**Who it is for**
- Families and solo video makers who want to be in the picture, with nobody behind the camera.
- A consumer camera brand sells it; a contract maker builds it.

**What it is**
- A palm-sized, auto-tracking pan-tilt-zoom camera with no screen. It stands on a table or tripod, finds people, turns to them and records picture and sound.

**What it must do**
- Pan through at least 300°; tilt from 15° below level to 80° above; both at 90°/s.
- Show at least 75° across at its widest; zoom optically at least 2.5 times.
- Move without being heard in its own recording.
- Hold its aim with the power off, and take no harm when turned by hand.
- Run 2 hours on its built-in battery, at an average of 1.4 W.

**Size and mass**
- At most 65 mm across, 95 mm tall and 200 g.

**Use and abuse**
- Indoors, up to 35 °C, with household dust. Skin no hotter than 50 °C.
- A hand pressing down on the head with 50 N, or pushing sideways near its top with 30 N.
- A 50 N pull on the wrist strap; a tripod screw done up by hand to 390 N.

**What it fits**
- Tripod thread 1/4-20 UNC.
- USB-C plug with a body of 12.5 x 6.5 mm.
- microSD card, 15 x 11 x 1 mm, changed without tools.
- Wrist-strap loop, 1.4 mm thick.

**Volume, cost and maker**
- 60,000 a year. Retail price about 400 USD; factory cost at most 140 USD.
- The maker assembles small electronics by hand and has its own tool room. Its moulds take at most three side slides. It neither winds motors nor grinds glass.

# The design

**What sets the limits**

Somebody who walks past at 1.5 m/s, 1 m away, crosses at 86°/s, so 90°/s is a real need. The moving parts are light; the hand is the hard load case. A push of 30 N at 75 mm above the table tips the head on whatever carries it. Sound decides the drives, because the microphones ride on the head beside them.

**A lens that turns about its middle**

From its nose to the back of its sensor board the lens is 33.7 mm long. Pivoted at its back on the pan axis, it would sweep 67 mm, over the 65 mm limit before any cover is added. I therefore cross the pan and tilt axes inside the lens and enclose it in a ball of 20.3 mm radius, cut flat to 22 mm wide.

An open fork round the ball would be simplest, but dust and fingers would reach the gap. The ball turns behind a fixed strip of clear polycarbonate instead, 1.1 mm thick, with a black mask that leaves 0.6 mm to the ball. A ray leaving the rim of the 12.4 mm front lens at 42° crosses the window's edge plane 9.2 mm from the middle; the opening there is 9.5 mm.

**Drives beside the microphones**

A small geared motor costs less, but its teeth would run about 12 mm from a microphone, and in pan a motor on the axis would block the way for the wires. I buy hollow ultrasonic ring motors, 30 mm for pan and 20 mm for tilt, which drive directly.

Wave springs press the rotors on with 35 N and 15 N. At a friction of 0.12 the motors slip at 0.12 x 35 x 13.5 = 57 mN m and 0.12 x 15 x 8.8 = 16 mN m. That holds the aim without power and yields to a hand.

The panning mass is about 70 g. As a disc of 26 mm radius it has 2.4 x 10⁻⁵ kg m², and reaching 90°/s in 0.1 s takes 0.4 mN m of the 25 mN m rated. If the 20 g ball is 5 mm out of balance, tilt needs 1 mN m of its 8. The rest is for bearings and twisted wires.

The pan motor's face can't also carry the head: its spring resists 35 N x 15 mm = 0.5 N m, and the side push gives 30 x (75 - 32.4) = 1.3 N m. Two 10 x 15 x 3 ball bearings take the tipping. Their middles are 5 mm apart, so the upper one sees 30 x 49 / 5 = 294 N. Under a downward press the foam ring over the rotor gives, and the hub's shoulder lands on the upper bearing after 0.4 mm, before the 0.6 mm seam closes.

In tilt, turned trunnions moulded into the ball run in bearings of 4 and 8 mm bore. The spring's force closes through the stator, so the cheeks don't carry it.

**Wires without a slip ring**

A slip ring would allow endless panning, which nobody asks for, and would put sliding contacts in the camera's fast data lines. With ±170° a twisting bundle can do the work, though its fatigue life is still to be tested: one of 25 fine coaxial wires, 1.6 mm thick, rises through the pan hub, and a second one of 20 runs through the hollow trunnion. Both holes have nylon liners of 5.5 mm bore, which the 2.8 x 1.5 mm plugs pass endwise. Rubber saddles hold each bundle on both sides of its joint, and each is untwisted at mid-range.

**Zoom and focus**

Two carriers slide on two 1.2 mm rods. One moulded polycarbonate carrier serves both, turned over, which saves a mould. Each has a bought 4.7 mm stepper with a screw of 0.35 mm pitch, which doesn't run back. A moving group weighs under 1 g, or 0.01 N, against 0.2 N rated; the remainder works against a fine spring that removes play. Zoom has 7 mm of travel.

**Filling the base**

Two hours at 1.4 W is 2.8 Wh. A cell of 30 x 38 x 6.5 mm stores 3.7 x 0.8 = 2.96 Wh. Its corners reach 24.2 mm from the axis, inside the cap's 24.6 mm bore; a cell 40 mm long would reach 25.0 and not fit. Above it is 0.8 mm for swelling.

The main board lies at 17 to 18 mm height. That one level puts the USB socket on top and the card socket and switches underneath, each in line with its opening. The processor's 0.9 W passes through two silicone pads and the shield can into the metal deck.

**Where the metal goes**

Chassis, deck, turntable and tripod socket are die-cast zinc. Milled aluminium would be lighter, but the mass limit leaves room and the cost aim doesn't pay for milling such shapes 60,000 times a year. Only the faces that need it are machined: the bearing and stator seats, the hub and the tripod thread. Screw holes are cast to pilot size for thread-forming screws.

The feet stand 0.5 mm proud and give until the tripod socket itself lands on the plate. Then 390 N over its 41 mm² face is 10 MPa, and the clamping force closes within the socket.

**Skins within three slides**

The visible shells are moulded PC-ABS. Sleeve and head shell each use three slides. The cap is plastic also because the antenna lies at its rim. Taped side panels hide the head's screws. The yoke cheeks are glass-filled nylon, the ball and lens body black polycarbonate, and the port doors soft TPE. The shield can is stamped; pads, dampers, feet and cell cover are cut from sheet.

**Building and opening it**

The lens is built in the open on its rear plate, plugged to its harness and closed into the ball; the cheeks follow. Bearings, stator and turntable go onto the deck, then the main board and the tray with the cell. The yoke is screwed to the turntable, and the head shell, face and panels go on. The sleeve slides up from below, and the cap's four screws clamp it.

To change the cell, take out the card and doors, remove the cap and sleeve, undo the four deck screws, lower the tray, unplug its leads and peel off the taped cover and cell.

**Check against the brief**

- **Size and mass:** met, with 56.4 mm of 65 across, 81.9 mm of 95 in height and 170 g of 200.
- **Angles:** met, with 340° of pan for the 300° asked and -20° to +90° of tilt for -15° to +80°; stops stand 2° beyond.
- **Speed and silence:** to be tested. The aim is 120°/s, but the ring motors' ratings are estimates that a supplier must confirm.
- **Holding and hand turning:** the friction figures suit; wear and the stops are to be tested.
- **View and zoom:** the opening clears 84° across. The glass is still to be designed, so both are to be tested. The lens seats have only 0.02 mm of play, which demands lapped moulds.
- **Running time:** 2.96 / 1.4 = 2.1 h with a new cell. The margin is thin and an aged cell will miss it; to be tested. Keeping 2 hours with age takes a larger cell and a taller base; whether the buyer wants that is still open.
- **Skin temperature:** 1.4 W over 0.017 m² at 10 W/m²K is an average rise of 8 K, or 43 °C in a 35 °C room. Hot spots are to be tested.
- **Hand loads:** to be tested, above all the 294 N on a thin bearing, which must first be compared with its static load rating, and the glue that first takes a downward press, as the bearings have no ledge below them.
- **Strap:** the bar is about 0.6 mm thick at its ends. Even at that thickness throughout, 50 / (2 x 9.6 x 0.6) = 4.3 MPa in shear, if the load spreads evenly. The cord pulls mostly on the thin ends, so bending there must be worked out too; the pull is to be tested.
- **Tripod:** the thread is 1/4-20 and 5.6 mm long; the 390 N is to be tested.
- **Plug and strap loop:** met. The USB port is 13 x 7 mm for a body of 12.5 x 6.5 mm, and the strap passage 1.7 mm for a loop of 1.4 mm.
- **Card:** it passes its slot of 11.5 x 1.4 mm, but when latched its end lies 2 mm below the skin. Changing it with a fingernail is to be tested.
- **Dust:** to be tested. The window covers the lens, but the pan seam has only an overlapping lip, which won't stop water.
- **Volume and maker's limits:** 60,000 a year isn't shown yet; assembly time, mould output and motor supply have to be worked out. The maker's limits are met: most pieces are moulded, cast, stamped, turned or cut, no mould needs more than three slides, and motors and glass are bought.
- **Cost:** not costed. Cast zinc, the shared carrier and doing without slip rings serve it; the ring motors work against it. A priced parts list with assembly must come to 140 USD or less before release.

One weakness lies outside the targets. A switch needs 1.6 N at 16.3 mm height, or 26 N mm, and the camera's weight resists only 1.67 x 13.5 = 23 N mm about the feet. It rocks onto its sole or slides unless a second finger steadies it. This stays open until a lighter switch is chosen; feet set wider would stop only the rocking.

design.py (build123d, millimetres) builds the pieces and their assembly, and ends with product, the parts list, where each made piece names the folder of its shop programs. Its other words: bodies: what moves as one, the first standing still; joins: how the copies of a body hold; joints: a tree, each at 0 in the pose drawn; stops: copies that meet at the end of a range; couples: gears, screws, belts and cables; springs: their two ends; cables: drawn only; order: each copy with the way it comes from, and how far; show: about six seconds of the product at work; limbs: a latch, tab or flap that bends as part of its piece; yearly: how many are made in a year; spec: the ratings, loads, sizes and flows of such a product; drives: what moves each axis; tools: tool points with their payload; unit: two parts of one bought reducer or screw. Part 1 of 3:

FILE: design.py
"""Palm-sized tracking camera: a barrel base, a hooded head that pans on an ultrasonic ring motor, and a lens ball that tilts on another."""

import math
from functools import cache

from build123d import *


# ---- Axes. The lens looks toward -x.
TILT_Z = 57.3
PAN_RANGE, TILT_RANGE = (-170, 170), (-20, 90)
OVERRUN = 2  # the stops stand this many degrees beyond each range
ZOOM_TRAVEL, FOCUS_TRAVEL = 7, 2.5
DRAFT = 1  # degrees, on plastic bosses and ribs
FIT = 0.15  # play of moulded and cast seats, keys and glue lines, on the size
OPTIC_FIT = 0.02  # the same in the lens, whose moulds are lapped to size
DIE_DRAFT, DIE_ROOT = 2, 0.3  # on zinc: degrees; radius of inside corners

# ---- Thread-forming screws: diameter, head diameter, head height, pilot hole, clearance hole
BIG, SMALL = (1.7, 3.2, 1.4, 1.35, 1.9), (1.4, 2.7, 1.15, 1.1, 1.6)
BIG_PILOT, BIG_CLEAR = BIG[3:]
SMALL_PILOT, SMALL_CLEAR = SMALL[3:]
BIG_CORED, SMALL_CORED, PIN_DRAFT = 1.53, 1.26, 0.5  # pilot holes in zinc, 0.9 d at the mouth
BIG_BOSS, SMALL_BOSS, WELL_D = 3.6, 3.1, 3.6
SMALL_L = 5  # one length for all the small screws in plastic

# ---- Base
BASE_R, BELLY_Z, BELLY_ARC = 28.2, 18, 60  # widest radius, its height, radius of the side's arc
SOLE_Z, CAP_TOP, SLEEVE_TOP, HEAD_FOOT = 0.5, 8.5, 29.8, 30.4
CAP_ROUND, CAP_FLOOR = 3.4, 2
CAP_BORE, SPIGOT_TOP = 24.7, 9.7
SLEEVE_BORE = (25.7, 25.2)  # at its foot and at the deck
KEY_W, KEY_R = 1.2, 24.7  # rib that clocks the sleeve in the cap
KEY_DEPTH, KEY_RELIEF = 2.4, 0.8  # the rib's size into the wall; the sleeve is gated on the rib's end, and the cap's notch goes so much deeper for the stub
KEY_X = 0.3 - KEY_R - KEY_DEPTH / 2
FOOT_D, FOOT_T, FOOT_PITCH = 4.4, 1.5, (34, 22.6)  # the feet give until the tripod socket lands on its plate
STRAP_X, STRAP_Z, STRAP_D, STRAP_BAR, STRAP_WALL_X = 25.1, 6.1, 1.7, 9.6, 23.2
HEEL_X, HEEL_R, HEEL_TOP, HEEL_BLEND, STRAP_ROUND = 26.45, 13, 5, 3, 0.4
CAP_SCREW_PITCH, CAP_SCREW_Z, CAP_BOSS_TOP = (38.6, 12), 2.1, 3.2
SOUNDER_Y, SOUNDER_Z, SOUNDER_D, SOUNDER_H = -14, 2.6, 13, 3
BUTTON_X, BUTTON_Z, BUTTON_W, BUTTON_H, BUTTON_BEVEL = 8.1, 16.3, 10.4, 6.1, 0.45
BUTTON_TRAVEL, BUTTON_PAD, BUTTON_PAD_CORNER, BUTTON_GAP = 0.2, (2, 2.4, 0.6), 0.5, 0.4  # a foam pad takes up the gap between plunger and switch
LAMP_Z, LAMP_W, LAMP_H = 21, 1.8, 0.8
SEAM = 0.12  # gap round buttons, doors and panels
DOOR_T, SCOOP = 1.05, 1.5
SCOOP_DEPTH, SCOOP_UNDER = 1.8, 1.2  # a nail gets so far under a door's tip
PORT_W, PORT_H, LIP_GRIP = 13, 7, 0.3  # clears a USB-C plug's 12.5 x 6.5 body; a door's lip is so much larger
TETHER_W, TETHER_H, ANCHOR_CATCH, ANCHOR_L = 1.6, 3, 1.2, 1.9  # a stem with a T behind the wall
CARD_SLOT, FUNNEL_R, FUNNEL_FLARE = (11.5, 1.4), (25.8, 26.3), 0.5  # the card port's floor, with a funnel to the slot
# Doors as seen from outside: corners (across, z, radius), port (across, z), depth of the lip, tether (across), side of the nail scoop, turn about z from the button side
USB_DOOR = dict(corners=((-15.8, 15.5, 3), (7.3, 15.5, 3), (7.3, 23.9, 3), (-15.8, 23.9, 3)), port=(-5, 19.7), lip=1.2, tether=4.6, scoop=-1, turn=180)
CARD_DOOR = dict(corners=((-11.6, 11.1, 3.3), (0, 10.5, 60), (11.6, 11.1, 3.3), (11.6, 20.5, 3.3), (0, 21.1, 60), (-11.6, 20.5, 3.3)), port=(0, 15.8), lip=0.75, tether=-9, scoop=0.7, turn=90)

# ---- Head
# Plan sections: height, radius of the round back, and the angle from the front at which the flanks leave that circle
HEAD_ROWS = ((HEAD_FOOT, 26.85, 0), (35, 26.15, 6), (40, 25.5, 26), (45, 25.05, 50), (50, 24.65, 60), (55, 24.25, 64), (60, 23.8, 66), (65, 23.1, 67), (70, 22.05, 67), (75, 20.45, 67), (80, 18.3, 67))
# The face in side view (x, z), from the chin over the brow to the back
FACE = ((-27.9, 29.9), (-26.4, 32.3), (-24.1, 35.3), (-22, 37.8), (-21, 41), (-21.5, 44.6), (-22.8, 48.8), (-23.9, 53), (-24.3, 57.3), (-23.9, 61.3), (-22.8, 65.4), (-20.9, 69.1), (-18.3, 72.5),
        (-15, 75.1), (-11.3, 76.8), (-7.4, 77.8), (-3.6, 78.3), (0, 78.5), (4, 78.2), (8, 77.9), (12, 77.8), (16, 77.5), (20, 76.8), (26, 75.7))
HEAD_WALL, RIM_ROUND = 2.1, 0.9
MOUTH_HALF, MOUTH_FOOT, MOUTH_RISE = 14, 35.4, 13.6  # the bezel's outline from the front: half width, lowest point, height of its round end
BROW_HALF, BROW_BACK, BROW_FRONT = 17, 18.9, -20  # from above: half width, rear end, where it has narrowed to the mouth
BROW_FROM_Z = 62
REBATE, LEDGE, CHIN_LEDGE = 1.2, 1, 1.5  # the bezel's seat, which is so many times wider at the chin
PANEL = ((-17.7, 42.7, 12.2), (17.5, 42.7, 3.2), (15, 71.3, 4.8), (1.5, 72.4, 60), (-17.7, 71.6, 13.2))  # corners (x, z, radius)
PANEL_T, TAPE_T, PANEL_LEDGE = 1, 0.05, 1.4
PANEL_GATE_AT, PANEL_GATE_Y, PANEL_GATE_D = (14.5, 47), 15.3, 1.1  # a panel is gated on a post that stands free in the shell's opening: (x, z), its tip, and its diameter there
LUG_Y, LUG_T, LUG_W, LUG_SCREW_X, LUG_SCREW_Z = 19.4, 1.2, 20, 7, 46.5  # the shell's screw lugs behind the panels
LUG_GAP = 9  # between two lugs, where the tilt harness and the trunnion screw pass
PILOT_R, LIP_GAP = 24.5, (0.3, 0.5)  # the bore that centres the shell on the turntable; radial and upward gap to the deck's lip
MIC_X, MIC_Z, MIC_OVAL, MIC_SLANT = -9.9, 64.8, (4.2, 3), -48
MIC_Y, EAR_D, BOOT_D, BOOT_SQUEEZE = 15.9, 6, 5.4, 0.25  # a capsule sits in an ear of each cheek, and the panel's boot presses on it
CREST_R, CREST_HALF = 24.6, 11.5  # the bezel's crests, about the tilt axis
CREST_DIP, CREST_PEAK, CHIN_LIFT = 0.6, 0.8, 0.8  # behind the top the crest sinks, then rises to a peak; at the chin it stands a little proud
WINDOW_R, WINDOW_T, WINDOW_HALF, WINDOW_LAP, MASK_R = 24, 1.1, 9.5, 1.2, 20.9
BEZEL_PULL = 44  # the elevation at which the bezel leaves its mould, steep enough for its rear slope
BEZEL_GATE_R, BEZEL_GATE_BACK, BEZEL_POST = 24, 0.75, (1.4, 3, 7)  # it is gated on a post under its thick rear peak: the tip from the tilt centre, across and against the pull; the post's size
FIELD_HALF, CHIN_FLARE = 42, 10  # the crater flares with the lens's widest field, and less toward the chin

# ---- Inside the base, all
CHASSIS_R, CHASSIS_FLAT, CHASSIS_Z, CHASSIS_TOP = 24, -21.4, 6.1, 7.1
CELL, CELL_PLAY, CELL_PAD_T, CELL_SWELL = (30, 38, 6.5), 0.6, 0.5, 0.8
TRAY_TOP = CHASSIS_TOP + CELL_PAD_T + CELL[2] + CELL_SWELL
COVER, COVER_CORNER = (31, 41.8, 0.25), 7  # a sheet between the cell and the sockets over it; its corners clear the buttons' ears
CELL_LEAD_X, CELL_LEAD_Z = -9.8, 10.5
POST_PITCH, POST_D, POST_SCREW_Z = (36.6, 23.6), 5.5, 15.8
SOCKET_D, SOCKET_EAR_X, SOCKET_EAR_Z, SOCKET_EAR_W = 9.6, 17.7, 3.7, 6.4
TRIPOD_D, TRIPOD_PITCH = 6.35, 1.27  # 1/4-20 UNC, ISO 1222
BOARD_R, BOARD_Z, BOARD_TOP, THIN_BOARD = 24.2, 17, 18, 0.8
BOARD_FLATS, BOARD_BACK_X = (-21.3, 22.5), 21.4  # edges at the buttons and at the USB door; beside the card socket
EAR_NOTCH_R = 4.8  # room in the board for the buttons' ears
PLUNGER_Y, SWITCH = -21.8, (3.5, 2.9, 1.35)
SWITCH_Y = PLUNGER_Y + 2.1
USB_X, USB_MOUTH_Y, USB_SHELL, USB_MOUTH = -USB_DOOR["port"][0], 23, (8.94, 7.35, 3.26), (8.34, 2.56)  # USB Type-C receptacle
CARD, CARD_SOCKET, CARD_MOUTH_X, CARD_OUT = (15, 11, 1), (14.05, 13.1, 1.4), 24.1, 2  # microSD; latched, the card stands so far out of its socket
CARD_Z, GUARD_X = BOARD_Z - CARD_SOCKET[2] / 2, 21.6
CARD_NOSE_W, CARD_NOTCH = 9.7, (7.9, 9.3, 0.7)  # microSD: width at the contacts; the latch notch from that end, and its depth
CHIP_X, CHIP_W, CHIP_H = -15, 10, 1
CAN_W, CAN_H, CAN_T, CAN_BEND, CAN_SKIRT = 13.4, 2.05, 0.2, 0.2, 11
CAN_VENTS, CAN_VENT_D = ((-4.2, -4.2), (4.2, 4.2)), 1.6
CAN_GAP = 4.6  # in two skirts, where the strip carries the can and the sensor's lanes enter
PAD, PAD_X, PAD_SQUEEZED, PAD_SEAT = (7, 9, 1), -17.4, 0.8, 0.3
CHIP_PAD, CELL_PAD, PAD_CORNER = (CAN_W - 2 * CAN_T - 0.1, CAN_W - 2 * CAN_T - 0.1, PAD[2]), (CELL[0] + CELL_PLAY, CELL[1] + CELL_PLAY, CELL_PAD_T), 1
ANTENNA_R, ANTENNA_ANGLE = 21.6, 60
RADIO_Z, RADIO_SCREWS, LINK_X = 4.8, ((-5, 21.5), (5, 21.5)), 0

# ---- Pan joint, all
DECK_R, DECK_SEAT_Z, DECK_TOP, DECK_LIP_R, DECK_LIP_TOP = 25.85, 28.6, 29.6, 25.35, 30.9
PAN_BEARING, PAN_BEARING_Z, SPACER = (10, 15, 3), 24.5, (13.5, 2)  # two 6700; bore and height of the spacer between their outer rings
PAN_BEARING_ZS = (PAN_BEARING_Z, PAN_BEARING_Z + PAN_BEARING[2] + SPACER[1])
SEAT_TOP = PAN_BEARING_ZS[1] + PAN_BEARING[2]
TOWER_TOP, DECK_BORE, FACING = SEAT_TOP + 0.7, 13.4, 0.25  # the tower holds the bearings and centres the stator; stock on the stator's seat
RIM_GAP = 0.2  # the stator's rim hangs free of its cast seat
SLIP, BOND = 0.02, 0.04  # on machined diameters: a push fit; the glue line of a bearing
# Ring motors: outer radius, ring width, stator height, rotor height, boss radius, screw circle radius, bore, the rotor's bore and its flats
PAN_MOTOR = dict(r=15, ring=3, stator=2.4, rotor=1.2, boss=11.5, screws=10.1, bore=17, shaft=21, flats=20)
TILT_MOTOR = dict(r=10, ring=2.4, stator=2, rotor=1.1, boss=7.2, screws=5.6, bore=5.8, shaft=7, flats=6)
TOWER_D = PAN_MOTOR["bore"] - 0.1
MOTOR_WEB, MOTOR_SCREW_ANGLES = 0.6, (90, 210, 330)
DAMPER_T, DAMPER_SQUEEZED = 1, 0.7  # a foam ring, taped on both faces, spreads the preload over each rotor, carries its torque and keeps its ringing in
PAN_DAMPER, TILT_DAMPER = (21.4, 29.4), (12, 19.4)  # inside, outside
PAN_SPRING, TILT_SPRING = (13, 10.3, 0.25, 1.9, 3), (5.8, 4.3, 0.12, 1.2, 5)  # outside, inside, sheet, working height, turns
SPRING_BITE = 0.15  # a spring is drawn so far into each face that it presses
STATOR_Z = 30
ROTOR_Z = STATOR_Z + PAN_MOTOR["stator"]
TABLE_Z = ROTOR_Z + PAN_MOTOR["rotor"] + DAMPER_SQUEEZED
TABLE_TOP, TABLE_R = TABLE_Z + 1.2, 20.6
ARM_W, ARM_ANGLES = 5, (0, 115, -115)  # three arms carry and centre the head shell
DISH_R, DISH_DEPTH = (5, 8.6), 0.8  # room for the harness under the ball
LINER_TOP = TABLE_TOP - DISH_DEPTH - 0.7
PAN_SPRING_Z = PAN_BEARING_Z - PAN_SPRING[3]
HUB_FOOT, HUB_NECK_D, HUB_CORED = 20.8, 10.9, 5
LINER_D, LINER_BORE = 6, 5.5  # a plastic liner keeps each harness off the metal; its plugs pass endwise
GROOVE_W = 1.1  # DIN 471
STOP_R, STOP_W, STOP_DEPTH, STOP_SPAN = 22, 2.9, 1.6, (33, 33.8)  # the last: the heights between which the two stops meet
STOP_INSET = 0.4  # the deck's stop stands so much further in, clear of the shell's chin
PAN_SCALE, TILT_SCALE, SCALE_T = (16.7, 19.9), (5.5, 10.5), 0.2  # inner and outer radius
READER, READER_Y, READER_Z, READER_SCREW_X = (10, 4, 1.6), -18.3, 31.4, 3.3
MOTOR_LEAD_X, READER_LEAD = 18.2, (-7.8, -17.6)  # where leads pass through the deck

# ---- Tilt joint, all; y outward from the middle, z from the tilt axis where it says so
BALL_R, BALL_HALF, BALL_WALL, BALL_SCREW_R, BALL_SCREW_Y = 20.3, 11, 1.2, 15, 1.6
BALL_ROUND = 1.5 * BALL_WALL  # where the flat side meets the sphere; inside it is half a wall
CHEEK_Y, CHEEK_T, CHEEK_SCREW_X, CHEEK_SCREW_Z = 16.5, 1.5, 7, 38.3
DRIVE_CHEEK = ((-10.3, TABLE_TOP, 0), (10.3, TABLE_TOP, 0), (13.2, 53.5, 3), (4.5, 65.8, 7), (-4.5, 65.8, 7), (-13.2, 53.5, 3))
CABLE_CHEEK = ((-9.3, TABLE_TOP, 0), (9.3, TABLE_TOP, 0), (9.3, MIC_Z + EAR_D / 2, 2.5), (-9.3, MIC_Z + EAR_D / 2, 2.5))  # the head board's sockets stand clear on both sides of it
CHEEK_KEY_W, YOKE_TOP, YOKE_PILOT_L = 3, 40.4, 4.6
DRIVE_BEARING, CABLE_BEARING = (4, 7, 2.5), (8, 12, 2.5)  # MR74, MR128
TILT_ROTOR_Y = BALL_HALF + DAMPER_SQUEEZED + TILT_MOTOR["rotor"]  # the friction face
TILT_STATOR_Y = TILT_ROTOR_Y + TILT_MOTOR["stator"]
HEAD_BOARD_Y, HEAD_BOARD_HALF, HEAD_BOARD_SPAN, HEAD_BOARD_HOLE = -15, 13.8, (-16.3, 10.9), 10.6  # its back; half width; lower and upper edge from the tilt axis
HEAD_BOARD_SCREWS = ((3.2, -12.3), (6.4, 8))  # (x, z) from the tilt axis, beside the harnesses' plugs
TIP_BOSS_H = 1.2  # outside the cheeks, round the tips of the head board's and the tilt motor's screws
CABLE_BEARING_Y, CABLE_SHOULDER = HEAD_BOARD_Y - 0.2, 0.7
TILT_SPRING_Y = TILT_STATOR_Y + DRIVE_BEARING[2]
TRUNNION_END, WASHER = TILT_SPRING_Y + TILT_SPRING[3], (2.2, 6, 0.5)
END_SCREW, END_SCREW_L, END_PITCH, END_DRILL, END_TAP_L, END_DRILL_L = (2, 4, 1.6), 4, 0.4, 1.6, 4.2, 5  # ISO 7045 M2 x 4, and its hole
# Trunnions, moulded into the ball: diameters of knurled stub, its anchor groove, collar and journal; how far out the stub, collar and journal start, and the end
DRIVE_TRUNNION = (3, 2.2, 4.6, DRIVE_BEARING[0] - SLIP), (8.4, TILT_ROTOR_Y - 0.4, TILT_STATOR_Y - 0.4, TRUNNION_END)
CABLE_TRUNNION = (8.2, 7.6, 9, CABLE_BEARING[0] - SLIP), (BALL_HALF - BALL_WALL, 13, -CABLE_BEARING_Y - 0.4, CABLE_BEARING[2] - CABLE_BEARING_Y + 0.2)  # this side floats along the axis
ANCHOR_W, TRUNNION_LEAD = 1, 0.3
PEG_R, PEG_D = 12.3, 2
PEG_ANGLE = -90 - sum(TILT_RANGE) / 2  # from the optical axis, so that it swings evenly about the lowest point

# ---- Lens, all; x from the tilt centre, spots as (y, z)
NOSE_X, NOSE_D, BARREL_FRONT, BARREL_BACK, BARREL_WALL = -19.1, 14.6, -14.2, 10, 1.05
BARREL = (15.4, 24.2, 6.2)  # width, height and corner radius at its back
FRONT_LENS, GROUP_LENS = (12.4, 3), (7.5, 2.2)  # diameter, rim thickness
PLATE_T, TAB_Z, TAB_W = 1.8, 5, 3
PLATE_BACK = BARREL_BACK + PLATE_T
ROD_D, ROD_L, ROD_X, ROD_AT = 1.2, 25.5, -14.7, (3.9, 5.3)
BUSH_D, BUSH_L, BUSH_PLAY, FORK_PLAY, ARM_T = 2, 4, 0.01, 0.03, 1.2
LENS_PAD, LENS_PAD_X = (8, 10, 3.2), -8  # squeezed to 2.3
SCREW_AT, EAR_AT, SENSOR_SCREW_AT = (0, 8.1), (6.2, 10.5), (-4.7, 6.6)
DOWEL_AT, DOWEL_D, DOWEL_L = (-EAR_AT[0], EAR_AT[1]), 1.4, 1.4
STEPPER_D, STEPPER_L, FLANGE_T = 4.7, 6, 0.4
LEAD_D, LEAD_PITCH, NUT = 1.6, 0.35, (2.6, 3.4, 1)  # a flat nut: width, height, thickness
ZOOM_X, FOCUS_X = -5.4, 2.8  # the carriers' front faces at wide angle and far focus
LENS_OVERRUN = 0.4  # the stops stand so far beyond each end of the working travel
FRONT_STOP_X, BACK_STOP_X = ZOOM_X - ZOOM_TRAVEL - LENS_OVERRUN, FOCUS_X + BUSH_L + LENS_OVERRUN  # the ends of the rods' bosses
SLEEVE_SPAN = (ZOOM_X + ARM_T + LENS_OVERRUN, FOCUS_X - FOCUS_TRAVEL - LENS_OVERRUN)  # a stop between the carriers
# A bias spring pulls each carrier onto its nut, and askew, so that fork and bush always bear on the same side
HOOK_AT, POST_AT, POST_X, PEG_W = (-3.6, 6), (-3.6, 8.8), 8.6, 1  # the pegs on the carrier and on the plate; the latter's front
BIAS_WIRE, BIAS_D = 0.12, 1.5
BIAS_SPRINGS = dict(Zoom=(65, 10.4), Focus=(16, 4.4))  # coils, free length
FLAG, FLAG_LAP = (3, 6.15, 0.5), 0.3  # a carrier's flag: length, reach, thickness; at the end of travel it is so far through the beam
GATE, GATE_GAP, GATE_Y = (2.6, 2.5, 3.6), (1.5, 1.2), 7.6
FILTER, SENSOR, GASKET_SEAT, GASKET_SQUEEZE = (7.6, 6.4, 0.3), (9, 8, 1), 0.3, 0.6
SENSOR_BOARD_X, SENSOR_BOARD_Y, SENSOR_BOARD_H = 13.8, (-6.8, 8.4), 21
GASKET, GASKET_HOLE = (10.4, 9.4), (6.6, 5.4)
GASKET_T = SENSOR_BOARD_X - SENSOR[2] - PLATE_BACK + GASKET_SEAT + GASKET_SQUEEZE

# ---- Wire sockets (Hirose DF52): middle in the board's own frame, direction of the mouth, poles, side
POLE, SOCKET_MOUTH, SOCKET_WIRE = 0.8, 1.6, 0.9  # pitch; from the middle to the mouth; the wires' height over the board
MAIN_SOCKETS = dict(motor=((MOTOR_LEAD_X, -4.4), 90, 3, 1), reader=((-3.6, READER_LEAD[1]), 180, 4, 1), cell=((CELL_LEAD_X, 15.6), 90, 3, -1), radio=((LINK_X, 11), 90, 8, -1))
RADIO_SOCKETS = dict(main=((LINK_X, 16.8), 90, 8, -1), sounder=((-10.5, 9.4), 270, 2, -1))
HEAD_SOCKETS = dict(motor=((11.6, -11.6), 0, 3, -1), right=((11.6, -5.8), 0, 2, -1), left=((11.6, -0.4), 0, 2, -1))
FLEX_SOCKET = ((-5.6, 0.4), 180, 13, -1)  # Hirose FH26, for the lens's flexible tails

# ---- Harnesses: finished round bundles of micro-coaxial wires, with a plug (Hirose DF36) at each end that is pressed on from above
COAX_PITCH, COAX_END, COAX_W, COAX_H = 0.4, 1.6, 2.8, 1.5  # the plug beyond its poles; its width and height
PAN_POLES, TILT_POLES = 25, 20
# Middle in the board's own frame, poles, side; each lies along the board's y
COAX_SOCKETS = dict(main=((-5.6, -3), PAN_POLES, 1), pan=((-11.4, -9), PAN_POLES, -1), tilt=((-11.4, 3.8), TILT_POLES, -1), sensor=((-0.9, -2), TILT_POLES, -1))
PAN_HARNESS_D, TILT_HARNESS_D, WIRE_D = 1.6, 1.4, 0.4
SADDLE, SADDLE_OPENING = (8, 2.4, 1.9), (1.7, 1.2)  # a rubber saddle squeezes the bundle on each side of a joint
PAN_SADDLE_X, RIB_Z, CHEEK_SADDLE_Z, BALL_SADDLE_X = 10.8, 21.3, 64.8, 7.6

# ---- Electret microphone capsule 4 x 1.5
ELECTRET_MIC_D = 4  # diameter of the can
ELECTRET_MIC_H = 1.5  # height of the can, without terminals and cloth (0.2)
ELECTRET_MIC_FELT = 2.6  # diameter of the dust cloth
ELECTRET_MIC_PORT = 0.5  # sound hole under the cloth
ELECTRET_MIC_PITCH = 1.7  # between the terminals
ELECTRET_MIC_PAD = 0.9  # solder pad
ELECTRET_MIC_PAD_T = 0.2  # how far the solder stands out behind
ELECTRET_MIC_PIN_D = 0.4  # pin diameter (a capsule without pins: within the solder)
ELECTRET_MIC_PIN_L = 0.2  # how far the pins stand out behind (without pins: the solder's height)

# ---- Circlip DIN 471 10 x 1
EXTERNAL_CIRCLIP_T = 1  # ring thickness
EXTERNAL_CIRCLIP_LUG = 3.3  # height of the lugs, across the ring
EXTERNAL_CIRCLIP_B = 1.8  # ring's width opposite the gap
EXTERNAL_CIRCLIP_HOLE = 1.5  # plier holes
EXTERNAL_CIRCLIP_WIDE = 3  # width of a lug, along the ring
EXTERNAL_CIRCLIP_GROOVE = 9.6  # groove diameter
EXTERNAL_CIRCLIP_GAP = 2.4  # gap between the lugs, fitted
CIRCLIP_Z = PAN_SPRING_Z - EXTERNAL_CIRCLIP_T


# ---------------------------------------------------------------- Shared features
UP = (Align.CENTER, Align.CENTER, Align.MIN)


def slope(degrees):
    return math.tan(math.radians(degrees))


def polar(radius, degrees):
    return radius * math.cos(math.radians(degrees)), radius * math.sin(math.radians(degrees))


def grid(pitch):
    """The four corners of a rectangle about the origin."""
    return [(i * pitch[0] / 2, j * pitch[1] / 2) for i in (-1, 1) for j in (-1, 1)]


def level(z):
    return Plane.XY.offset(z)


def flank(y):
    """The plane at y, drawn in (x, z); its normal is -y."""
    return Plane.XZ.offset(-y)


def across(x):
    """The plane at x, drawn in (y, z); its normal is +x."""
    return Plane.YZ.offset(x)


def pins(plane, spots, d, length, draft=0.0, mode=Mode.ADD):
    """Round bosses or holes of diameter d on the plane, narrowing by the draft over their length; a negative length runs against the normal."""
    with Locations(*(plane * Location(spot) * Rot(180 * (length < 0), 0, 0) for spot in spots)):
        if draft:
            Cone(d / 2, d / 2 - abs(length) * slope(draft), abs(length), align=UP, mode=mode)
        else:
            Cylinder(d / 2, abs(length), align=UP, mode=mode)


def holes(plane, spots, d, length, draft=0.0):
    pins(plane, spots, d, length, draft, Mode.SUBTRACT)


def pads(plane, spots, w, h, length, draft=0.0, radius=0.0, mode=Mode.ADD):
    """Rectangular ribs, pads or pockets, w by h on the plane, narrowing by the draft."""
    for spot in spots:
        ends = []
        for rise in (0, length):
            less = abs(rise) * slope(draft)
            with BuildSketch(plane.offset(rise)) as end:
                with Locations(spot):
                    RectangleRounded(w - 2 * less, h - 2 * less, radius - less) if radius else Rectangle(w - 2 * less, h - 2 * less)
            ends.append(end.sketch)
        if draft and not radius:
            loft(ends, ruled=True, mode=mode)
        else:
            extrude(ends[0], amount=length, taper=draft, mode=mode) if length > 0 else extrude(ends[0], amount=-length, dir=-plane.z_dir, taper=draft, mode=mode)


def pockets(plane, spots, w, h, length, draft=0.0, radius=0.0):
    pads(plane, spots, w, h, length, draft, radius, Mode.SUBTRACT)


def outline(plane, corners, inset=0.0):
    """A polygon whose corners (u, v, radius) are rounded."""
    with BuildSketch(plane) as shape:
        Polygon(*(c[:2] for c in corners), align=None)
        for u, v, radius in corners:
            if radius:
                fillet(shape.vertices().sort_by_distance((u, v, 0))[0], radius)
        if inset:
            offset(amount=-inset)
    return shape.sketch


def turned(points, axis=Axis.Z, plane=Plane.XZ, mode=Mode.ADD):
    """Revolves the polygon."""
    with BuildSketch(plane) as section:
        Polygon(*points, align=None)
    return revolve(section.sketch, axis, mode=mode)


def roots(part, z):
    """The edges in which the last feature meets the level z."""
    return part.edges(Select.LAST).filter_by_position(Axis.Z, z - 0.01, z + 0.01)


def rim_edges(part, first, second):
    """The edges where faces that pass the first test meet faces that pass the second."""
    others = {e for f in part.faces() if second(f) for e in f.edges()}
    return [e for f in part.faces() if first(f) and not second(f) for e in f.edges() if e in others]


# ---------------------------------------------------------------- Skin of the base
def barrel_r(z):
    return BASE_R - BELLY_ARC + math.sqrt(BELLY_ARC**2 - (z - BELLY_Z) ** 2)


def sleeve_bore(z):
    return SLEEVE_BORE[0] + (SLEEVE_BORE[1] - SLEEVE_BORE[0]) * (z - CAP_TOP) / (DECK_SEAT_Z - CAP_TOP)


@cache
def barrel(depth=0.0, foot=SOLE_Z, top=HEAD_FOOT):
    """The base's outer body, or the body that lies a depth under its skin."""
    with BuildPart() as body:
        with BuildSketch(Plane.XZ):
            with BuildLine():
                side = Spline([(barrel_r(z) - depth, z) for z in (foot + (top - foot) * k / 6 for k in range(7))])
                Polyline(side @ 1, (0, top), (0, foot), side @ 0)
            make_face()
        revolve(axis=Axis.Z)
    return body.part.rotate(Axis.Z, 180)


def door_layer(door, depth, inset=0.0, shift=0.0):
    """What lies within a door's outline and less than the depth under the skin, facing -y."""
    with BuildPart() as layer:
        extrude(outline(flank(-15), [(u + shift, z, r) for u, z, r in door["corners"]], inset), amount=15)
        add(barrel(depth), mode=Mode.SUBTRACT)
    return layer.part


def door_seat(door, floor_r=0.0):
    """The recess, nail scoop, port and tether hole of a door, turned into place. The port goes through the wall, or ends at a floor."""
    side = math.copysign(1, door["scoop"])
    tip = side * max(side * u for u, _, _ in door["corners"])
    with BuildPart() as scoop:
        add(door_layer(door, SCOOP_DEPTH, 0.05, SCOOP * door["scoop"]))
        split(bisect_by=across(tip - side * SCOOP_UNDER), keep=Keep.TOP if side > 0 else Keep.BOTTOM)
    with BuildPart() as port:
        pads(flank(-20), [door["port"]], PORT_W, PORT_H, 10, radius=1.5)
        if floor_r:
            holes(Plane.XY, [(0, 0)], 2 * floor_r, SLEEVE_TOP)
    with BuildPart() as seat:
        add(door_layer(door, DOOR_T + TAPE_T))
        add([scoop.part, port.part])
        pads(flank(-20), [(door["tether"], door["port"][1])], TETHER_W + FIT, TETHER_H + FIT, 10)
    return seat.part.rotate(Axis.Z, door["turn"])


def card_slot():
    """The slot through the card port's floor, which opens in a funnel."""
    (width, height), (land, mouth_r) = CARD_SLOT, FUNNEL_R
    upper = [(20, height / 2), (land, height / 2), (mouth_r + FUNNEL_FLARE, height / 2 + 2 * FUNNEL_FLARE)]
    with BuildPart() as slot:
        turned([(r, CARD_Z + z) for r, z in upper] + [(r, CARD_Z - z) for r, z in reversed(upper)])
        side = [(20, width / 2, 0), (land - 0.6, width / 2, 0), (mouth_r, width / 2 + FUNNEL_FLARE, 0), (BASE_R, width / 2 + FUNNEL_FLARE, 0)]
        extrude(outline(Plane.XY, side + [(x, -y, r) for x, y, r in reversed(side)]), amount=SLEEVE_TOP, dir=(0, 0, 1), mode=Mode.INTERSECT)
    return slot.part


def make_sleeve():
    with BuildPart() as sleeve:
        add(barrel(0, CAP_TOP, SLEEVE_TOP))
        turned([(0, CAP_TOP), (SLEEVE_BORE[0] + 0.3, CAP_TOP), (sleeve_bore(CAP_TOP + 0.3), CAP_TOP + 0.3), (SLEEVE_BORE[1], DECK_SEAT_Z), (DECK_R + 0.1, DECK_SEAT_Z),
                (DECK_R + 0.14, SLEEVE_TOP), (0, SLEEVE_TOP)], mode=Mode.SUBTRACT)
        pads(level(DECK_SEAT_Z), [(KEY_X, 0)], KEY_DEPTH, KEY_W + 0.5, CAP_TOP - DECK_SEAT_Z, 0.7)  # key rib
        with BuildSketch(flank(-15)):
            with Locations((-BUTTON_X, BUTTON_Z), (BUTTON_X, BUTTON_Z)):
                SlotOverall(BUTTON_W, BUTTON_H)
        extrude(amount=15, mode=Mode.SUBTRACT)
        mouths = [e for e in sleeve.edges() if abs(e.center().Z - BUTTON_Z) < BUTTON_H and e.center().Y < -15 and math.hypot(*tuple(e @ 0.5)[:2]) > BASE_R - 0.3]
        chamfer(mouths, BUTTON_BEVEL)
        with BuildSketch(flank(-15)):
            with Locations((-BUTTON_X, LAMP_Z), (BUTTON_X, LAMP_Z)):
                SlotOverall(LAMP_W + FIT, LAMP_H + FIT)
        extrude(amount=15, mode=Mode.SUBTRACT)
        add([door_seat(USB_DOOR), door_seat(CARD_DOOR, FUNNEL_R[1]), card_slot()], mode=Mode.SUBTRACT)
    return sleeve.part


def make_bottom_cap():
    spigot_r = sleeve_bore(SPIGOT_TOP) - 0.1
    with BuildPart() as heel:
        pins(level(SOLE_Z).rotated((0, 0, 180)), [(HEEL_R - HEEL_X, 0)], 2 * HEEL_R, HEEL_TOP - SOLE_Z, -1.5)
    with BuildPart() as room:
        pins(level(SPIGOT_TOP), [(0, 0)], 2 * CAP_BORE, CAP_FLOOR - SPIGOT_TOP, 2)
        fillet(room.edges().sort_by(Axis.Z)[0], CAP_ROUND - 1)
        pockets(level(0), [(STRAP_WALL_X + 5, 0)], 10.4, 30, 12, DRAFT)  # wall behind the strap passage
    with BuildPart() as cap:
        add(barrel(0, SOLE_Z, CAP_TOP))
        fillet(cap.edges().filter_by(GeomType.CIRCLE).sort_by(Axis.Z)[0], CAP_ROUND)
        add(heel.part)
        fillet(rim_edges(cap.part, lambda f: f.geom_type == GeomType.CONE, lambda f: f.geom_type not in (GeomType.CONE, GeomType.PLANE)), HEEL_BLEND)
        turned([(0, CAP_TOP), (spigot_r, CAP_TOP), (spigot_r, SPIGOT_TOP - 0.3), (spigot_r - 0.3, SPIGOT_TOP), (0, SPIGOT_TOP)])
        add(room.part, mode=Mode.SUBTRACT)
        pockets(level(CAP_TOP - KEY_RELIEF), [(-CAP_BORE, 0)], KEY_DEPTH + 1, KEY_W + 0.2, KEY_RELIEF + 2)  # notch for the sleeve's key
        # Strap passage: a groove from each side, and a tunnel behind the bar between them
        holes(flank(15), [(STRAP_X, STRAP_Z)], STRAP_D, 30)
        for side in (1, -1):
            with BuildSketch(across(STRAP_X)):
                with Locations((side * (STRAP_BAR / 2 + 6), STRAP_Z)):
                    SlotOverall(12, STRAP_D)
            extrude(amount=5, mode=Mode.SUBTRACT)
        fillet([e for wire in cap.faces().filter_by(GeomType.REVOLUTION)[0].inner_wires() for e in wire.edges()], STRAP_ROUND)
        # Underside
        pins(level(CAP_FLOOR), grid(FOOT_PITCH), FOOT_D + 2.2, FOOT_T - SOLE_Z - 0.3, DRAFT)
        holes(level(SOLE_Z), grid(FOOT_PITCH), FOOT_D + 0.2, FOOT_T - SOLE_Z)
        pins(level(CAP_FLOOR), grid(CAP_SCREW_PITCH), WELL_D + 2.2, CAP_BOSS_TOP - CAP_FLOOR, DRAFT)
        holes(level(SOLE_Z), grid(CAP_SCREW_PITCH), WELL_D, CAP_SCREW_Z - SOLE_Z, DRAFT)
        holes(level(SOLE_Z), grid(CAP_SCREW_PITCH), BIG_CLEAR, CAP_BOSS_TOP)
        holes(level(SOLE_Z), [(0, 0)], SOCKET_D + 0.4, CAP_FLOOR)
        pins(level(CAP_FLOOR), [(0, SOUNDER_Y)], SOUNDER_D + 2, 1.5, DRAFT)
        holes(level(SOUNDER_Z), [(0, SOUNDER_Y)], SOUNDER_D + FIT, 2, -DRAFT)
        holes(level(CAP_FLOOR), [(0, SOUNDER_Y)], SOUNDER_D - 1.6, 2)  # room in front of the diaphragm
        pockets(level(SOLE_Z), [(0, SOUNDER_Y + y) for y in (-2.7, 0, 2.7)], 8, 1.5, CAP_FLOOR, radius=0.7)  # sound slots
    return cap.part


def make_foot():
    with BuildPart() as foot:
        Cylinder(FOOT_D / 2, FOOT_T, align=UP)
    return foot.part


def make_button():
    """The front button, about the pan axis at its own height; turned over, it is the rear one."""
    flange_r = sleeve_bore(BUTTON_Z + 1)
    spot = [(-BUTTON_X, 0)]

    def slice_of(w, h, outer, inner):
        with BuildPart() as piece:
            with BuildSketch(flank(-15)):
                with Locations(*spot):
                    SlotOverall(w, h)
            extrude(amount=15)
            Cylinder(outer, 20, mode=Mode.INTERSECT)
            Cylinder(inner, 20, mode=Mode.SUBTRACT)
        return piece.part

    w, h = BUTTON_W - 2 * SEAM, BUTTON_H - 2 * SEAM
    with BuildPart() as button:
        add(slice_of(w, h, BASE_R - 0.1, flange_r - 0.05))
        add(slice_of(w + 2, h - 2.2, flange_r, flange_r - 0.9))  # an ear behind the wall at each end
        add(slice_of(w - 2, h - 2, BASE_R - 1.3, 20), mode=Mode.SUBTRACT)
        pads(flank(-26.2), spot, 1.5, 2.4, BUTTON_GAP - 26.2 - PLUNGER_Y, DRAFT)  # plunger
    return button.part


def make_button_pad():
    return slab(BUTTON_PAD, BUTTON_PAD_CORNER)


def make_lamp_guide():
    """A light pipe from the lamp at the board's edge up to its window."""
    tip = -math.sqrt(barrel_r(LAMP_Z) ** 2 - (BUTTON_X + LAMP_W / 4) ** 2)
    back = PLUNGER_Y - 0.1
    with BuildPart() as guide:
        with BuildSketch(flank(back - 1)):
            SlotOverall(LAMP_W, LAMP_H)
        extrude(amount=back - 1 - tip)
        with BuildSketch(across(0)):  # leg with a mirror face at each end
            foot = BOARD_TOP + 0.1 - LAMP_Z
            Polygon((back, foot), (back, -0.4), (back - 1, 0.6), (back - 1, foot + 0.7), (back - 0.3, foot), align=None)
        extrude(amount=LAMP_W / 2 + 0.3, both=True)
    return guide.part


def door(sizes):
    """A soft flap with a lip that plugs the port, and a tether that ends in a T."""
    tether = [(sizes["tether"], sizes["port"][1])]
    behind = -math.sqrt(sleeve_bore(tether[0][1]) ** 2 - (abs(sizes["tether"]) + TETHER_W / 2) ** 2) + 0.05
    wing = (TETHER_H + FIT) / 2 + ANCHOR_CATCH
    with BuildPart() as lip:
        pads(flank(-20), [sizes["port"]], PORT_W + LIP_GRIP, PORT_H + LIP_GRIP, 10, radius=1.5 + LIP_GRIP / 2)
        pockets(flank(-20), [sizes["port"]], PORT_W - 1.6, PORT_H - 1.6, 10, radius=0.7)
        add(barrel(DOOR_T + sizes["lip"]), mode=Mode.SUBTRACT)
    with BuildPart() as flap:
        add(door_layer(sizes, DOOR_T, SEAM))
        add(lip.part)
        pads(flank(behind), tether, TETHER_W, TETHER_H, 8)
        with BuildSketch(across(sizes["tether"])):
            with Locations((behind, tether[0][1])):
                Polygon((0, -wing), (0.6, -wing), (ANCHOR_L, -1.2), (ANCHOR_L, 1.2), (0.6, wing), (0, wing), align=None)
        extrude(amount=TETHER_W / 2, both=True)
        add(barrel(), mode=Mode.INTERSECT)
    return flap.part


def make_usb_door():
    return door(USB_DOOR)


def make_card_door():
    return door(CARD_DOOR)


# ---------------------------------------------------------------- Skin of the head
def head_section(z, radius, flare):
    """A circle at the back; ahead of the flare angle the flanks run on almost straight."""
    points = []
    for angle in range(-180, 180, 10):
        swing = math.radians(max(flare - max(abs(angle), 10), 0))
        x, y = polar(radius * (1 + 0.55 * swing**2), angle)
        points.append((-x, y, z))
    return Wire([Edge.make_spline(points, periodic=True, parameters=list(range(len(points) + 1)))])


@cache
def flanks(depth=0.0):
    """The head before its face is cut, or the body that lies a depth under its skin."""
    return Solid.make_loft([head_section(z, radius - depth, flare) for z, radius, flare in HEAD_ROWS])


@cache
def face_line():
    """Points along the face in side view, each with its outward normal."""
    line = Edge.make_spline([(x, z, 0) for x, z in FACE])
    return [(line @ (k / 44), (line % (k / 44)).cross(Vector(0, 0, -1))) for k in range(45)]


def behind_face(y, lift):
    """The side view's outline at y, with each point of the face lifted by lift(point)."""
    points = [p + n * lift(p) for p, n in face_line()]
    points = [Vector(p.X, y, p.Y) for p in points]
    corners = [points[-1], (40, y, points[-1].Z), (40, y, 20), (points[0].X, y, 20), points[0]]
    return Wire([Edge.make_spline(points, parameters=list(range(len(points)))), *(Edge.make_line(a, b) for a, b in zip(corners, corners[1:]))])


@cache
def face_body(depth=0.0):
    """All that lies more than a depth behind the face."""
    return Solid.extrude(Face(behind_face(-40, lambda p: -depth)), (0, 80, 0))


def brow_half(x):
    """Half the bezel's width at x, seen from above, ahead of the pan axis."""
    return MOUTH_HALF + (BROW_HALF - MOUTH_HALF) * (1 + math.cos(math.pi * min(x / BROW_FRONT, 1))) / 2


def brow_outline(z, inset):
    with BuildSketch(level(z)) as plan:
        with BuildLine():
            for side in (1, -1):
                Line((-34, side * (MOUTH_HALF - inset)), (BROW_FRONT, side * (MOUTH_HALF - inset)))
                Spline([(BROW_FRONT * k / 4, side * (brow_half(BROW_FRONT * k / 4) - inset)) for k in range(4, -1, -1)], tangents=[(1, 0), (1, 0)])
            Line((-34, inset - MOUTH_HALF), (-34, MOUTH_HALF - inset))
            EllipticalCenterArc((0, 0), BROW_BACK - inset, BROW_HALF - inset, start_angle=-90, arc_size=180)
        make_face()
    return plan.sketch


def mouth_outline(x, inset):
    with BuildSketch(across(x)) as front:
        with BuildLine():
            half, middle = MOUTH_HALF - inset, MOUTH_FOOT + MOUTH_RISE
            EllipticalCenterArc((0, middle), half, MOUTH_RISE - CHIN_LEDGE * inset, start_angle=180, arc_size=180)
            Polyline((half, middle), (half, BROW_FROM_Z), (-half, BROW_FROM_Z), (-half, middle))
        make_face()
    return front.sketch


@cache
def bezel_outline(inset=0.0):
    """The room that the bezel takes, from the front and from above."""
    with BuildPart() as room:
        extrude(mouth_outline(-34, inset), amount=24, dir=(1, 0, 0))
        extrude(brow_outline(BROW_FROM_Z, inset), amount=28, dir=(0, 0, 1))
    return room.part


@cache
def head_room(grown=0.0):
    """The inside of the head shell, which narrows all the way up."""
    rows = [(radius - HEAD_WALL + grown, z) for z, radius, _ in HEAD_ROWS[2:]]
    lip_r, lip_top = DECK_LIP_R + LIP_GAP[0] + grown, DECK_LIP_TOP + LIP_GAP[1] + grown
    pilot_r, shoulder, shelf = PILOT_R + grown, TABLE_TOP + grown, PANEL[0][1] + 0.2 + grown
    with BuildPart() as flats:  # carry the screw lugs
        with BuildSketch(Plane.YZ):
            Polygon(*((LUG_Y + grown + (LUG_SCREW_Z - z) * slope(0.6), z) for z in (80, shelf)), (30, shelf), (30, 80), align=None)
            mirror(about=Plane.YZ)
        extrude(amount=30, both=True)
        pockets(level(PANEL[0][1]), [(0, 0)], LUG_GAP, 70, 40, 0.6)
    with BuildPart() as room:
        with BuildSketch(Plane.XZ.rotated((0, 0, 180))):
            with BuildLine():
                wall = Spline((pilot_r - 0.6, shoulder), *rows)
                Polyline(wall @ 1, (0, rows[-1][1]), (0, HEAD_FOOT - 1), (lip_r + 0.05, HEAD_FOOT - 1), (lip_r, lip_top), (pilot_r + 0.3, lip_top), (pilot_r + 0.02, TABLE_Z - 0.4), (pilot_r, shoulder), wall @ 0)
            make_face()
        revolve(axis=Axis.Z)
        with BuildPart(mode=Mode.SUBTRACT):
            pads(level(lip_top), [(0, 0)], 54, 54, 52)
            add(face_body(REBATE + 1 - grown), mode=Mode.SUBTRACT)
        with BuildSketch(Plane.XZ):  # behind the hollow of the face
            Polygon((-30, 39.5), (-19.1 - grown, 39.5), (-18.4 - grown, 80), (-30, 80), align=None)
        extrude(amount=30, both=True, mode=Mode.SUBTRACT)
        add(flats.part, mode=Mode.SUBTRACT)
        pins(level(lip_top), [(0, 0)], 2 * (STOP_R + STOP_DEPTH / 2 + 0.1 + grown), STOP_SPAN[1] + 0.7 + grown - lip_top, DRAFT)  # the chin passes over the deck's stop
    return room.part


@cache
def panel_layer(depth, inset=0.0):
    """What lies within the left panel's outline and less than the depth under the skin."""
    with BuildPart() as layer:
        extrude(outline(flank(-12), PANEL, inset), amount=18)
        add(flanks(depth), mode=Mode.SUBTRACT)
    return layer.part

def make_head_shell():
    with BuildPart() as side_window:  # behind the panel
        extrude(outline(flank(-13.5), PANEL, PANEL_LEDGE + 0.15), amount=14, taper=-0.8)
        lug_top = LUG_SCREW_Z + 2.2
        pockets(flank(-LUG_Y - LUG_T), [(0, lug_top - 5)], LUG_W, 10, -8, -DRAFT)
        pins(flank(-LUG_Y - LUG_T), [(x, LUG_SCREW_Z) for x in (-LUG_SCREW_X, LUG_SCREW_X)], BIG_CLEAR, -3)
    with BuildPart() as shell:
        add(flanks())
        add(face_body(), mode=Mode.INTERSECT)
        fillet(rim_edges(shell.part, lambda f: f.geom_type == GeomType.BSPLINE, lambda f: f.geom_type == GeomType.EXTRUSION), RIM_ROUND)
        with BuildPart(mode=Mode.SUBTRACT):  # rebate for the bezel
            add(bezel_outline())
            add(face_body(REBATE), mode=Mode.SUBTRACT)
        add(head_room(), mode=Mode.SUBTRACT)
        loft([mouth_outline(-34, LEDGE), mouth_outline(-10, LEDGE + 0.35)], ruled=True, mode=Mode.SUBTRACT)
        loft([brow_outline(BROW_FROM_Z, LEDGE), brow_outline(BROW_FROM_Z + 28, LEDGE - 0.35)], ruled=True, mode=Mode.SUBTRACT)
        for tool in (panel_layer(PANEL_T + TAPE_T), side_window.part):
            add([tool, tool.mirror(Plane.XZ)], mode=Mode.SUBTRACT)
        ledges = [f for f in shell.faces().filter_by(GeomType.BSPLINE) if len(f.inner_wires()) == 1 and abs(f.center(CenterOf.BOUNDING_BOX).Y) > 15]
        chamfer([e for f in ledges for e in f.inner_wires()[0].edges()], 0.25)
    return shell.part


def mic_oval(less=0.0):
    with BuildSketch(flank(-CHEEK_Y - CHEEK_T)) as oval:
        with Locations((MIC_X, MIC_Z)):
            SlotOverall(MIC_OVAL[0] - less, MIC_OVAL[1] - less, rotation=MIC_SLANT)
    return oval.sketch


@cache
def make_left_panel():
    with BuildPart() as panel:
        add(panel_layer(PANEL_T, SEAM))
        add(flanks(), mode=Mode.INTERSECT)
        extrude(mic_oval(), amount=10, mode=Mode.SUBTRACT)
        outside = panel.faces().sort_by(SortBy.AREA)[-2:].sort_by(Axis.Y)[0]
        chamfer(outside.inner_wires()[0].edges(), 0.35)
        with BuildPart():  # gate post
            pins(flank(-PANEL_GATE_Y), [PANEL_GATE_AT], PANEL_GATE_D, 6, -DRAFT)
            add(flanks(PANEL_T / 2), mode=Mode.INTERSECT)
    return panel.part


def make_right_panel():
    with BuildPart() as panel:
        add(mirror(make_left_panel(), Plane.XZ, mode=Mode.PRIVATE))
    return panel.part


@cache
def make_left_boot():
    """A rubber duct that seals on the microphone's ear, with an oval nose that fills the panel's port."""
    with BuildPart() as nose:
        extrude(mic_oval(-0.2), amount=10)
        add(flanks(0.3), mode=Mode.INTERSECT)
    with BuildPart() as ramp:
        extrude(mic_oval(1.5), amount=10)
        add(flanks(0.9), mode=Mode.SUBTRACT)
    with BuildPart() as boot:
        pins(flank(BOOT_SQUEEZE - CHEEK_Y - CHEEK_T), [(MIC_X, MIC_Z)], BOOT_D, 10)
        add(flanks(PANEL_T + 0.03), mode=Mode.INTERSECT)
        add(nose.part)
        add(ramp.part, mode=Mode.SUBTRACT)
        dx, dz = polar(-0.5, MIC_SLANT)
        holes(flank(-MIC_Y), [(MIC_X + dx, MIC_Z + dz)], 1.3, 10)
    return boot.part


def make_right_boot():
    with BuildPart() as boot:
        add(mirror(make_left_boot(), Plane.XZ, mode=Mode.PRIVATE))
    return boot.part


@cache
def crater(wider=0.0, flare=FIELD_HALF):
    """The lens's field from the window outward, swept through the tilt range, about the tilt centre."""
    edge = math.sqrt(WINDOW_R**2 - WINDOW_HALF**2)
    near, far = ((s, *(WINDOW_HALF + wider + (s - edge) * slope(angle) for angle in (flare, min(flare, CHIN_FLARE)))) for s in (edge - 6, edge + 12))
    low, high = (Plane.XY.rotated((0, end, 0)) for end in TILT_RANGE)
    with BuildPart() as field:
        with BuildSketch(low):
            Polygon((-near[0], -near[1]), (-near[0], near[1]), (-far[0], far[1]), (-far[0], -far[1]), align=None)
        revolve(axis=Axis.Y, revolution_arc=TILT_RANGE[1] - TILT_RANGE[0])
        with BuildSketch(high):
            Polygon((-near[0], 0), (-near[0], near[1]), (-far[0], far[1]), (-far[0], 0), align=None)
        revolve(axis=Axis((0, 0, 0), high.x_dir), revolution_arc=180)
        ends = []
        for reach, half, drop in (near, far):
            rim = [low.from_local_coords((-reach, half * math.cos(math.radians(a)), -drop * math.sin(math.radians(a)))) for a in range(0, 181, 15)]
            ends.append(Wire([Edge.make_spline(rim, [-low.z_dir, low.z_dir], parameters=list(range(len(rim)))), Edge.make_line(rim[-1], rim[0])]))
        add(Solid.make_loft(ends, ruled=True))
    return field.part


def crown_lift(point, y):
    """How far the bezel stands above the face: nothing at its outline, rising in a slight bulge to the crest."""
    x, z = point.X, point.Y - TILT_Z
    if x > 0:
        reach = math.hypot(x / BROW_BACK, y / BROW_HALF)
        rearward = x / math.hypot(x, y)
        share = (1 - reach) / (1 - reach * CREST_HALF / math.hypot(x, y))
        crest = CREST_R + TILT_Z - max(z for _, z in FACE) - CREST_DIP * rearward**2 + CREST_PEAK * rearward**8
    else:
        chin = max(MOUTH_FOOT + MOUTH_RISE - point.Y, 0) / MOUTH_RISE
        share = (brow_half(x) - math.hypot(y, chin * MOUTH_HALF)) / (brow_half(x) - CREST_HALF)
        crest = max(CREST_R - math.hypot(x, z), 0.2) if z > 0 else 0.2 + (CHIN_LIFT - 0.2) * min(chin, 1) ** 2
    return crest * math.tanh(0.9 * share) / math.tanh(0.9)


def bezel_gate():
    """The tip of the bezel's gate post; its normal is the pull."""
    return Plane(Rot(0, BEZEL_PULL - 90, 0) * Pos(BEZEL_GATE_R, 0, -BEZEL_GATE_BACK))


def make_bezel():
    """The grey face, about the tilt centre."""
    down = Pos(0, 0, -TILT_Z)
    crown = Solid.make_loft([behind_face(y, lambda p: crown_lift(p, y)) for y in range(-22, 23, 2)])
    with BuildPart() as seat:  # reaches in to the window
        add(crater(WINDOW_LAP + 0.6))
        add(down * bezel_outline(LEDGE + 0.45), mode=Mode.INTERSECT)
    with BuildPart() as back:
        add(down * face_body(REBATE - TAPE_T))
        add(seat.part, mode=Mode.SUBTRACT)
    with BuildPart() as bezel:
        add(down * crown)
        add(down * bezel_outline(0.08), mode=Mode.INTERSECT)
        add(back.part, mode=Mode.SUBTRACT)
        Sphere(WINDOW_R + TAPE_T, rotation=(90, 0, 0), mode=Mode.SUBTRACT)
        add(crater(), mode=Mode.SUBTRACT)
        pads(bezel_gate(), [(0, 0)], *BEZEL_POST, -DRAFT, 0.5)  # gate post
    return bezel.part


def make_window():
    """A strip of a sphere about the tilt centre."""
    with BuildPart() as window:
        Sphere(WINDOW_R, rotation=(90, 0, 0))
        Sphere(WINDOW_R - WINDOW_T, rotation=(90, 0, 0), mode=Mode.SUBTRACT)
        add(crater(WINDOW_LAP, 3), mode=Mode.INTERSECT)
    return window.part


def make_light_mask():
    """A black frame that closes the gap between window and ball."""
    with BuildPart() as mask:
        Sphere(WINDOW_R - WINDOW_T - TAPE_T, rotation=(90, 0, 0))
        Sphere(MASK_R, rotation=(90, 0, 0), mode=Mode.SUBTRACT)
        add(crater(WINDOW_LAP, 3), mode=Mode.INTERSECT)
        add(crater(-0.2, 3), mode=Mode.SUBTRACT)
    return mask.part


# ---------------------------------------------------------------- Inside the base
def make_chassis():
    """The cell's tray, which also carries the tripod socket, the radio board and the posts of the deck."""
    bay_w, bay_l = (size + 2 * CELL_PLAY for size in CELL[:2])
    ears = [(-SOCKET_EAR_X, 0), (SOCKET_EAR_X, 0)]
    with BuildPart() as chassis:
        with BuildSketch(level(CHASSIS_Z)):
            Circle(CHASSIS_R)
            with Locations((STRAP_WALL_X - 0.5, CHASSIS_FLAT)):
                Rectangle(60, 60, align=(Align.MAX, Align.MIN), mode=Mode.INTERSECT)
            with Locations((LINK_X, CHASSIS_R)):
                RectangleRounded(5, 5, 1, mode=Mode.SUBTRACT)  # way for the radio lead
            with Locations(polar(CHASSIS_R, ANTENNA_ANGLE)):
                Circle(3.6, mode=Mode.SUBTRACT)  # no metal over the antenna
        extrude(amount=CHASSIS_TOP - CHASSIS_Z)
        pads(level(CHASSIS_TOP), [(side * (bay_w / 2 + 0.7), 0) for side in (1, -1)], 1.4, POST_PITCH[1] - 3, TRAY_TOP - 1.4 - CHASSIS_TOP, DIE_DRAFT)
        fillet(roots(chassis, CHASSIS_TOP), DIE_ROOT)
        pads(level(CHASSIS_TOP), [(0, side * (bay_l / 2 + 0.7)) for side in (1, -1)], 13, 1.4, TRAY_TOP - CHASSIS_TOP, DIE_DRAFT)  # these carry the cell's cover
        fillet(roots(chassis, CHASSIS_TOP), DIE_ROOT)
        pads(level(CHASSIS_TOP), [(GUARD_X, 0)], 1.4, 6, BOARD_Z - CARD_SOCKET[2] - 0.3 - CHASSIS_TOP, DIE_DRAFT)  # stops a card that misses its socket
        fillet(roots(chassis, CHASSIS_TOP), DIE_ROOT)
        pins(level(CHASSIS_Z), grid(POST_PITCH), POST_D, BOARD_Z - CHASSIS_Z, DIE_DRAFT)
        pins(level(CHASSIS_TOP), ears + list(RADIO_SCREWS), BIG_BOSS + 0.2, 3.9, DIE_DRAFT)
        pins(level(CHASSIS_TOP), grid(CAP_SCREW_PITCH), BIG_BOSS, 1.4, DIE_DRAFT)
        pins(level(CHASSIS_Z), grid(CAP_SCREW_PITCH), BIG_BOSS, CAP_BOSS_TOP - CHASSIS_Z, DIE_DRAFT)
        pins(level(CHASSIS_Z), RADIO_SCREWS, BIG_BOSS, RADIO_Z + THIN_BOARD - CHASSIS_Z, DIE_DRAFT)
        holes(level(CHASSIS_Z), grid(POST_PITCH), WELL_D + 0.4, POST_SCREW_Z - CHASSIS_Z, DIE_DRAFT)
        holes(level(POST_SCREW_Z), grid(POST_PITCH), BIG_CLEAR, 2)
        holes(level(CHASSIS_Z), ears, BIG_CORED, 4.2, PIN_DRAFT)
        holes(level(CAP_BOSS_TOP), grid(CAP_SCREW_PITCH), BIG_CORED, 4.4, PIN_DRAFT)
        holes(level(RADIO_Z + THIN_BOARD), RADIO_SCREWS, BIG_CORED, 4.7, PIN_DRAFT)
    return chassis.part


def make_tripod_socket():
    """A beam that is deepest at the thread and thins toward its two screws."""
    belly = CAP_FLOOR + 0.2
    with BuildPart() as socket:
        with BuildSketch(level(CHASSIS_Z)):
            Circle(6.2)
            SlotCenterToCenter(2 * SOCKET_EAR_X, SOCKET_EAR_W)
            fillet(vertices().filter_by_position(Axis.X, -6, 6), 3)
        extrude(amount=belly - CHASSIS_Z, taper=DIE_DRAFT)
        with BuildSketch(Plane.XZ):
            Polygon((7, 0), (30, 0), (30, SOCKET_EAR_Z), (SOCKET_EAR_X - 2.2, SOCKET_EAR_Z), (7, belly), align=None)
            mirror(about=Plane.YZ)
        extrude(amount=10, both=True, mode=Mode.SUBTRACT)
        pins(level(belly), [(0, 0)], SOCKET_D + 2, CAP_FLOOR - belly, DIE_DRAFT)  # this shoulder bears on the cap
        pins(level(CAP_FLOOR), [(0, 0)], SOCKET_D + 0.1, SOLE_Z - CAP_FLOOR, DIE_DRAFT)
        holes(level(SOLE_Z), [(0, 0)], TRIPOD_D, 10)  # 1/4-20 UNC
        holes(level(SOCKET_EAR_Z), [(-SOCKET_EAR_X, 0), (SOCKET_EAR_X, 0)], BIG_CLEAR, CHASSIS_Z)
    return socket.part


def slab(size, radius=0.0):
    with BuildPart() as flat:
        pads(Plane.XY, [(0, 0)], size[0], size[1], size[2], radius=radius)
    return flat.part


def make_cell():
    with BuildPart() as cell:
        Box(*CELL, align=UP)
        fillet(cell.edges().filter_by(Axis.Y), 1.5)
    return cell.part


def make_cell_pad():
    return slab(CELL_PAD, PAD_CORNER)


def make_cell_cover():
    return slab(COVER, COVER_CORNER)


def make_chip_pad():
    """Fills the shield can, whose skirts hold it over the processor."""
    return slab(CHIP_PAD, PAD_CORNER)


def make_thermal_pad():
    return slab(PAD, PAD_CORNER)


def make_harness_saddle():
    """It stands on z = 0, and the bundle runs under it along y."""
    with BuildPart() as saddle:
        Box(*SADDLE, align=UP)
        Box(SADDLE_OPENING[0], SADDLE[1], SADDLE_OPENING[1], align=UP, mode=Mode.SUBTRACT)
    return saddle.part


def make_main_board():
    with BuildPart() as board:
        with BuildSketch():
            Circle(BOARD_R)
            with Locations((BOARD_BACK_X, BOARD_FLATS[0])):
                Rectangle(60, BOARD_FLATS[1] - BOARD_FLATS[0], align=(Align.MAX, Align.MIN), mode=Mode.INTERSECT)
            with Locations((CARD_MOUTH_X - 0.2, 0)):  # tongue over the card socket
                Rectangle(6, CARD_SOCKET[1] + 1.9, align=(Align.MAX, Align.CENTER))
            fillet(vertices().filter_by_position(Axis.X, BOARD_BACK_X - 0.1, 30).filter_by_position(Axis.Y, -9, 9), 0.8)
            with Locations(*(polar(BOARD_R + 3.4, 270 + angle) for angle in (-34, 34))):
                Circle(EAR_NOTCH_R, mode=Mode.SUBTRACT)
            with Locations(*grid(POST_PITCH)):
                Circle(BIG_CLEAR / 2, mode=Mode.SUBTRACT)
        extrude(amount=BOARD_TOP - BOARD_Z)
    return board.part


def make_radio_board():
    with BuildPart() as board:
        with BuildSketch():
            with Locations((0, 6.8)):
                Rectangle(29, 20, align=(Align.CENTER, Align.MIN))
            Circle(CHASSIS_R, mode=Mode.INTERSECT)
            with Locations((LINK_X, CHASSIS_R)):
                RectangleRounded(5, 5, 1, mode=Mode.SUBTRACT)
            with Locations(*RADIO_SCREWS):
                Circle(BIG_CLEAR / 2, mode=Mode.SUBTRACT)
        extrude(amount=THIN_BOARD)
    return board.part


def make_shield_can():
    """A lid with four folded skirts and open corners."""
    inside = CAN_W - 2 * CAN_T
    with BuildPart() as can:
        for plane in (Plane.XZ, Plane.YZ):
            with BuildSketch(plane):
                with Locations((0, CAN_H)):
                    RectangleRounded(CAN_W, 10, CAN_BEND + CAN_T, align=(Align.CENTER, Align.MAX))
                with Locations((0, CAN_H - CAN_T)):
                    RectangleRounded(inside, 12, CAN_BEND, align=(Align.CENTER, Align.MAX), mode=Mode.SUBTRACT)
                split(bisect_by=Plane.ZX)
            extrude(amount=CAN_SKIRT / 2, both=True)
        pockets(Plane.XY, [(side * CAN_W / 2, 0) for side in (1, -1)], 2 * (CAN_T + CAN_BEND), CAN_GAP, CAN_H)
        holes(Plane.XY, CAN_VENTS, CAN_VENT_D, 5)  # vents, which pilot the strip too
    return can.part
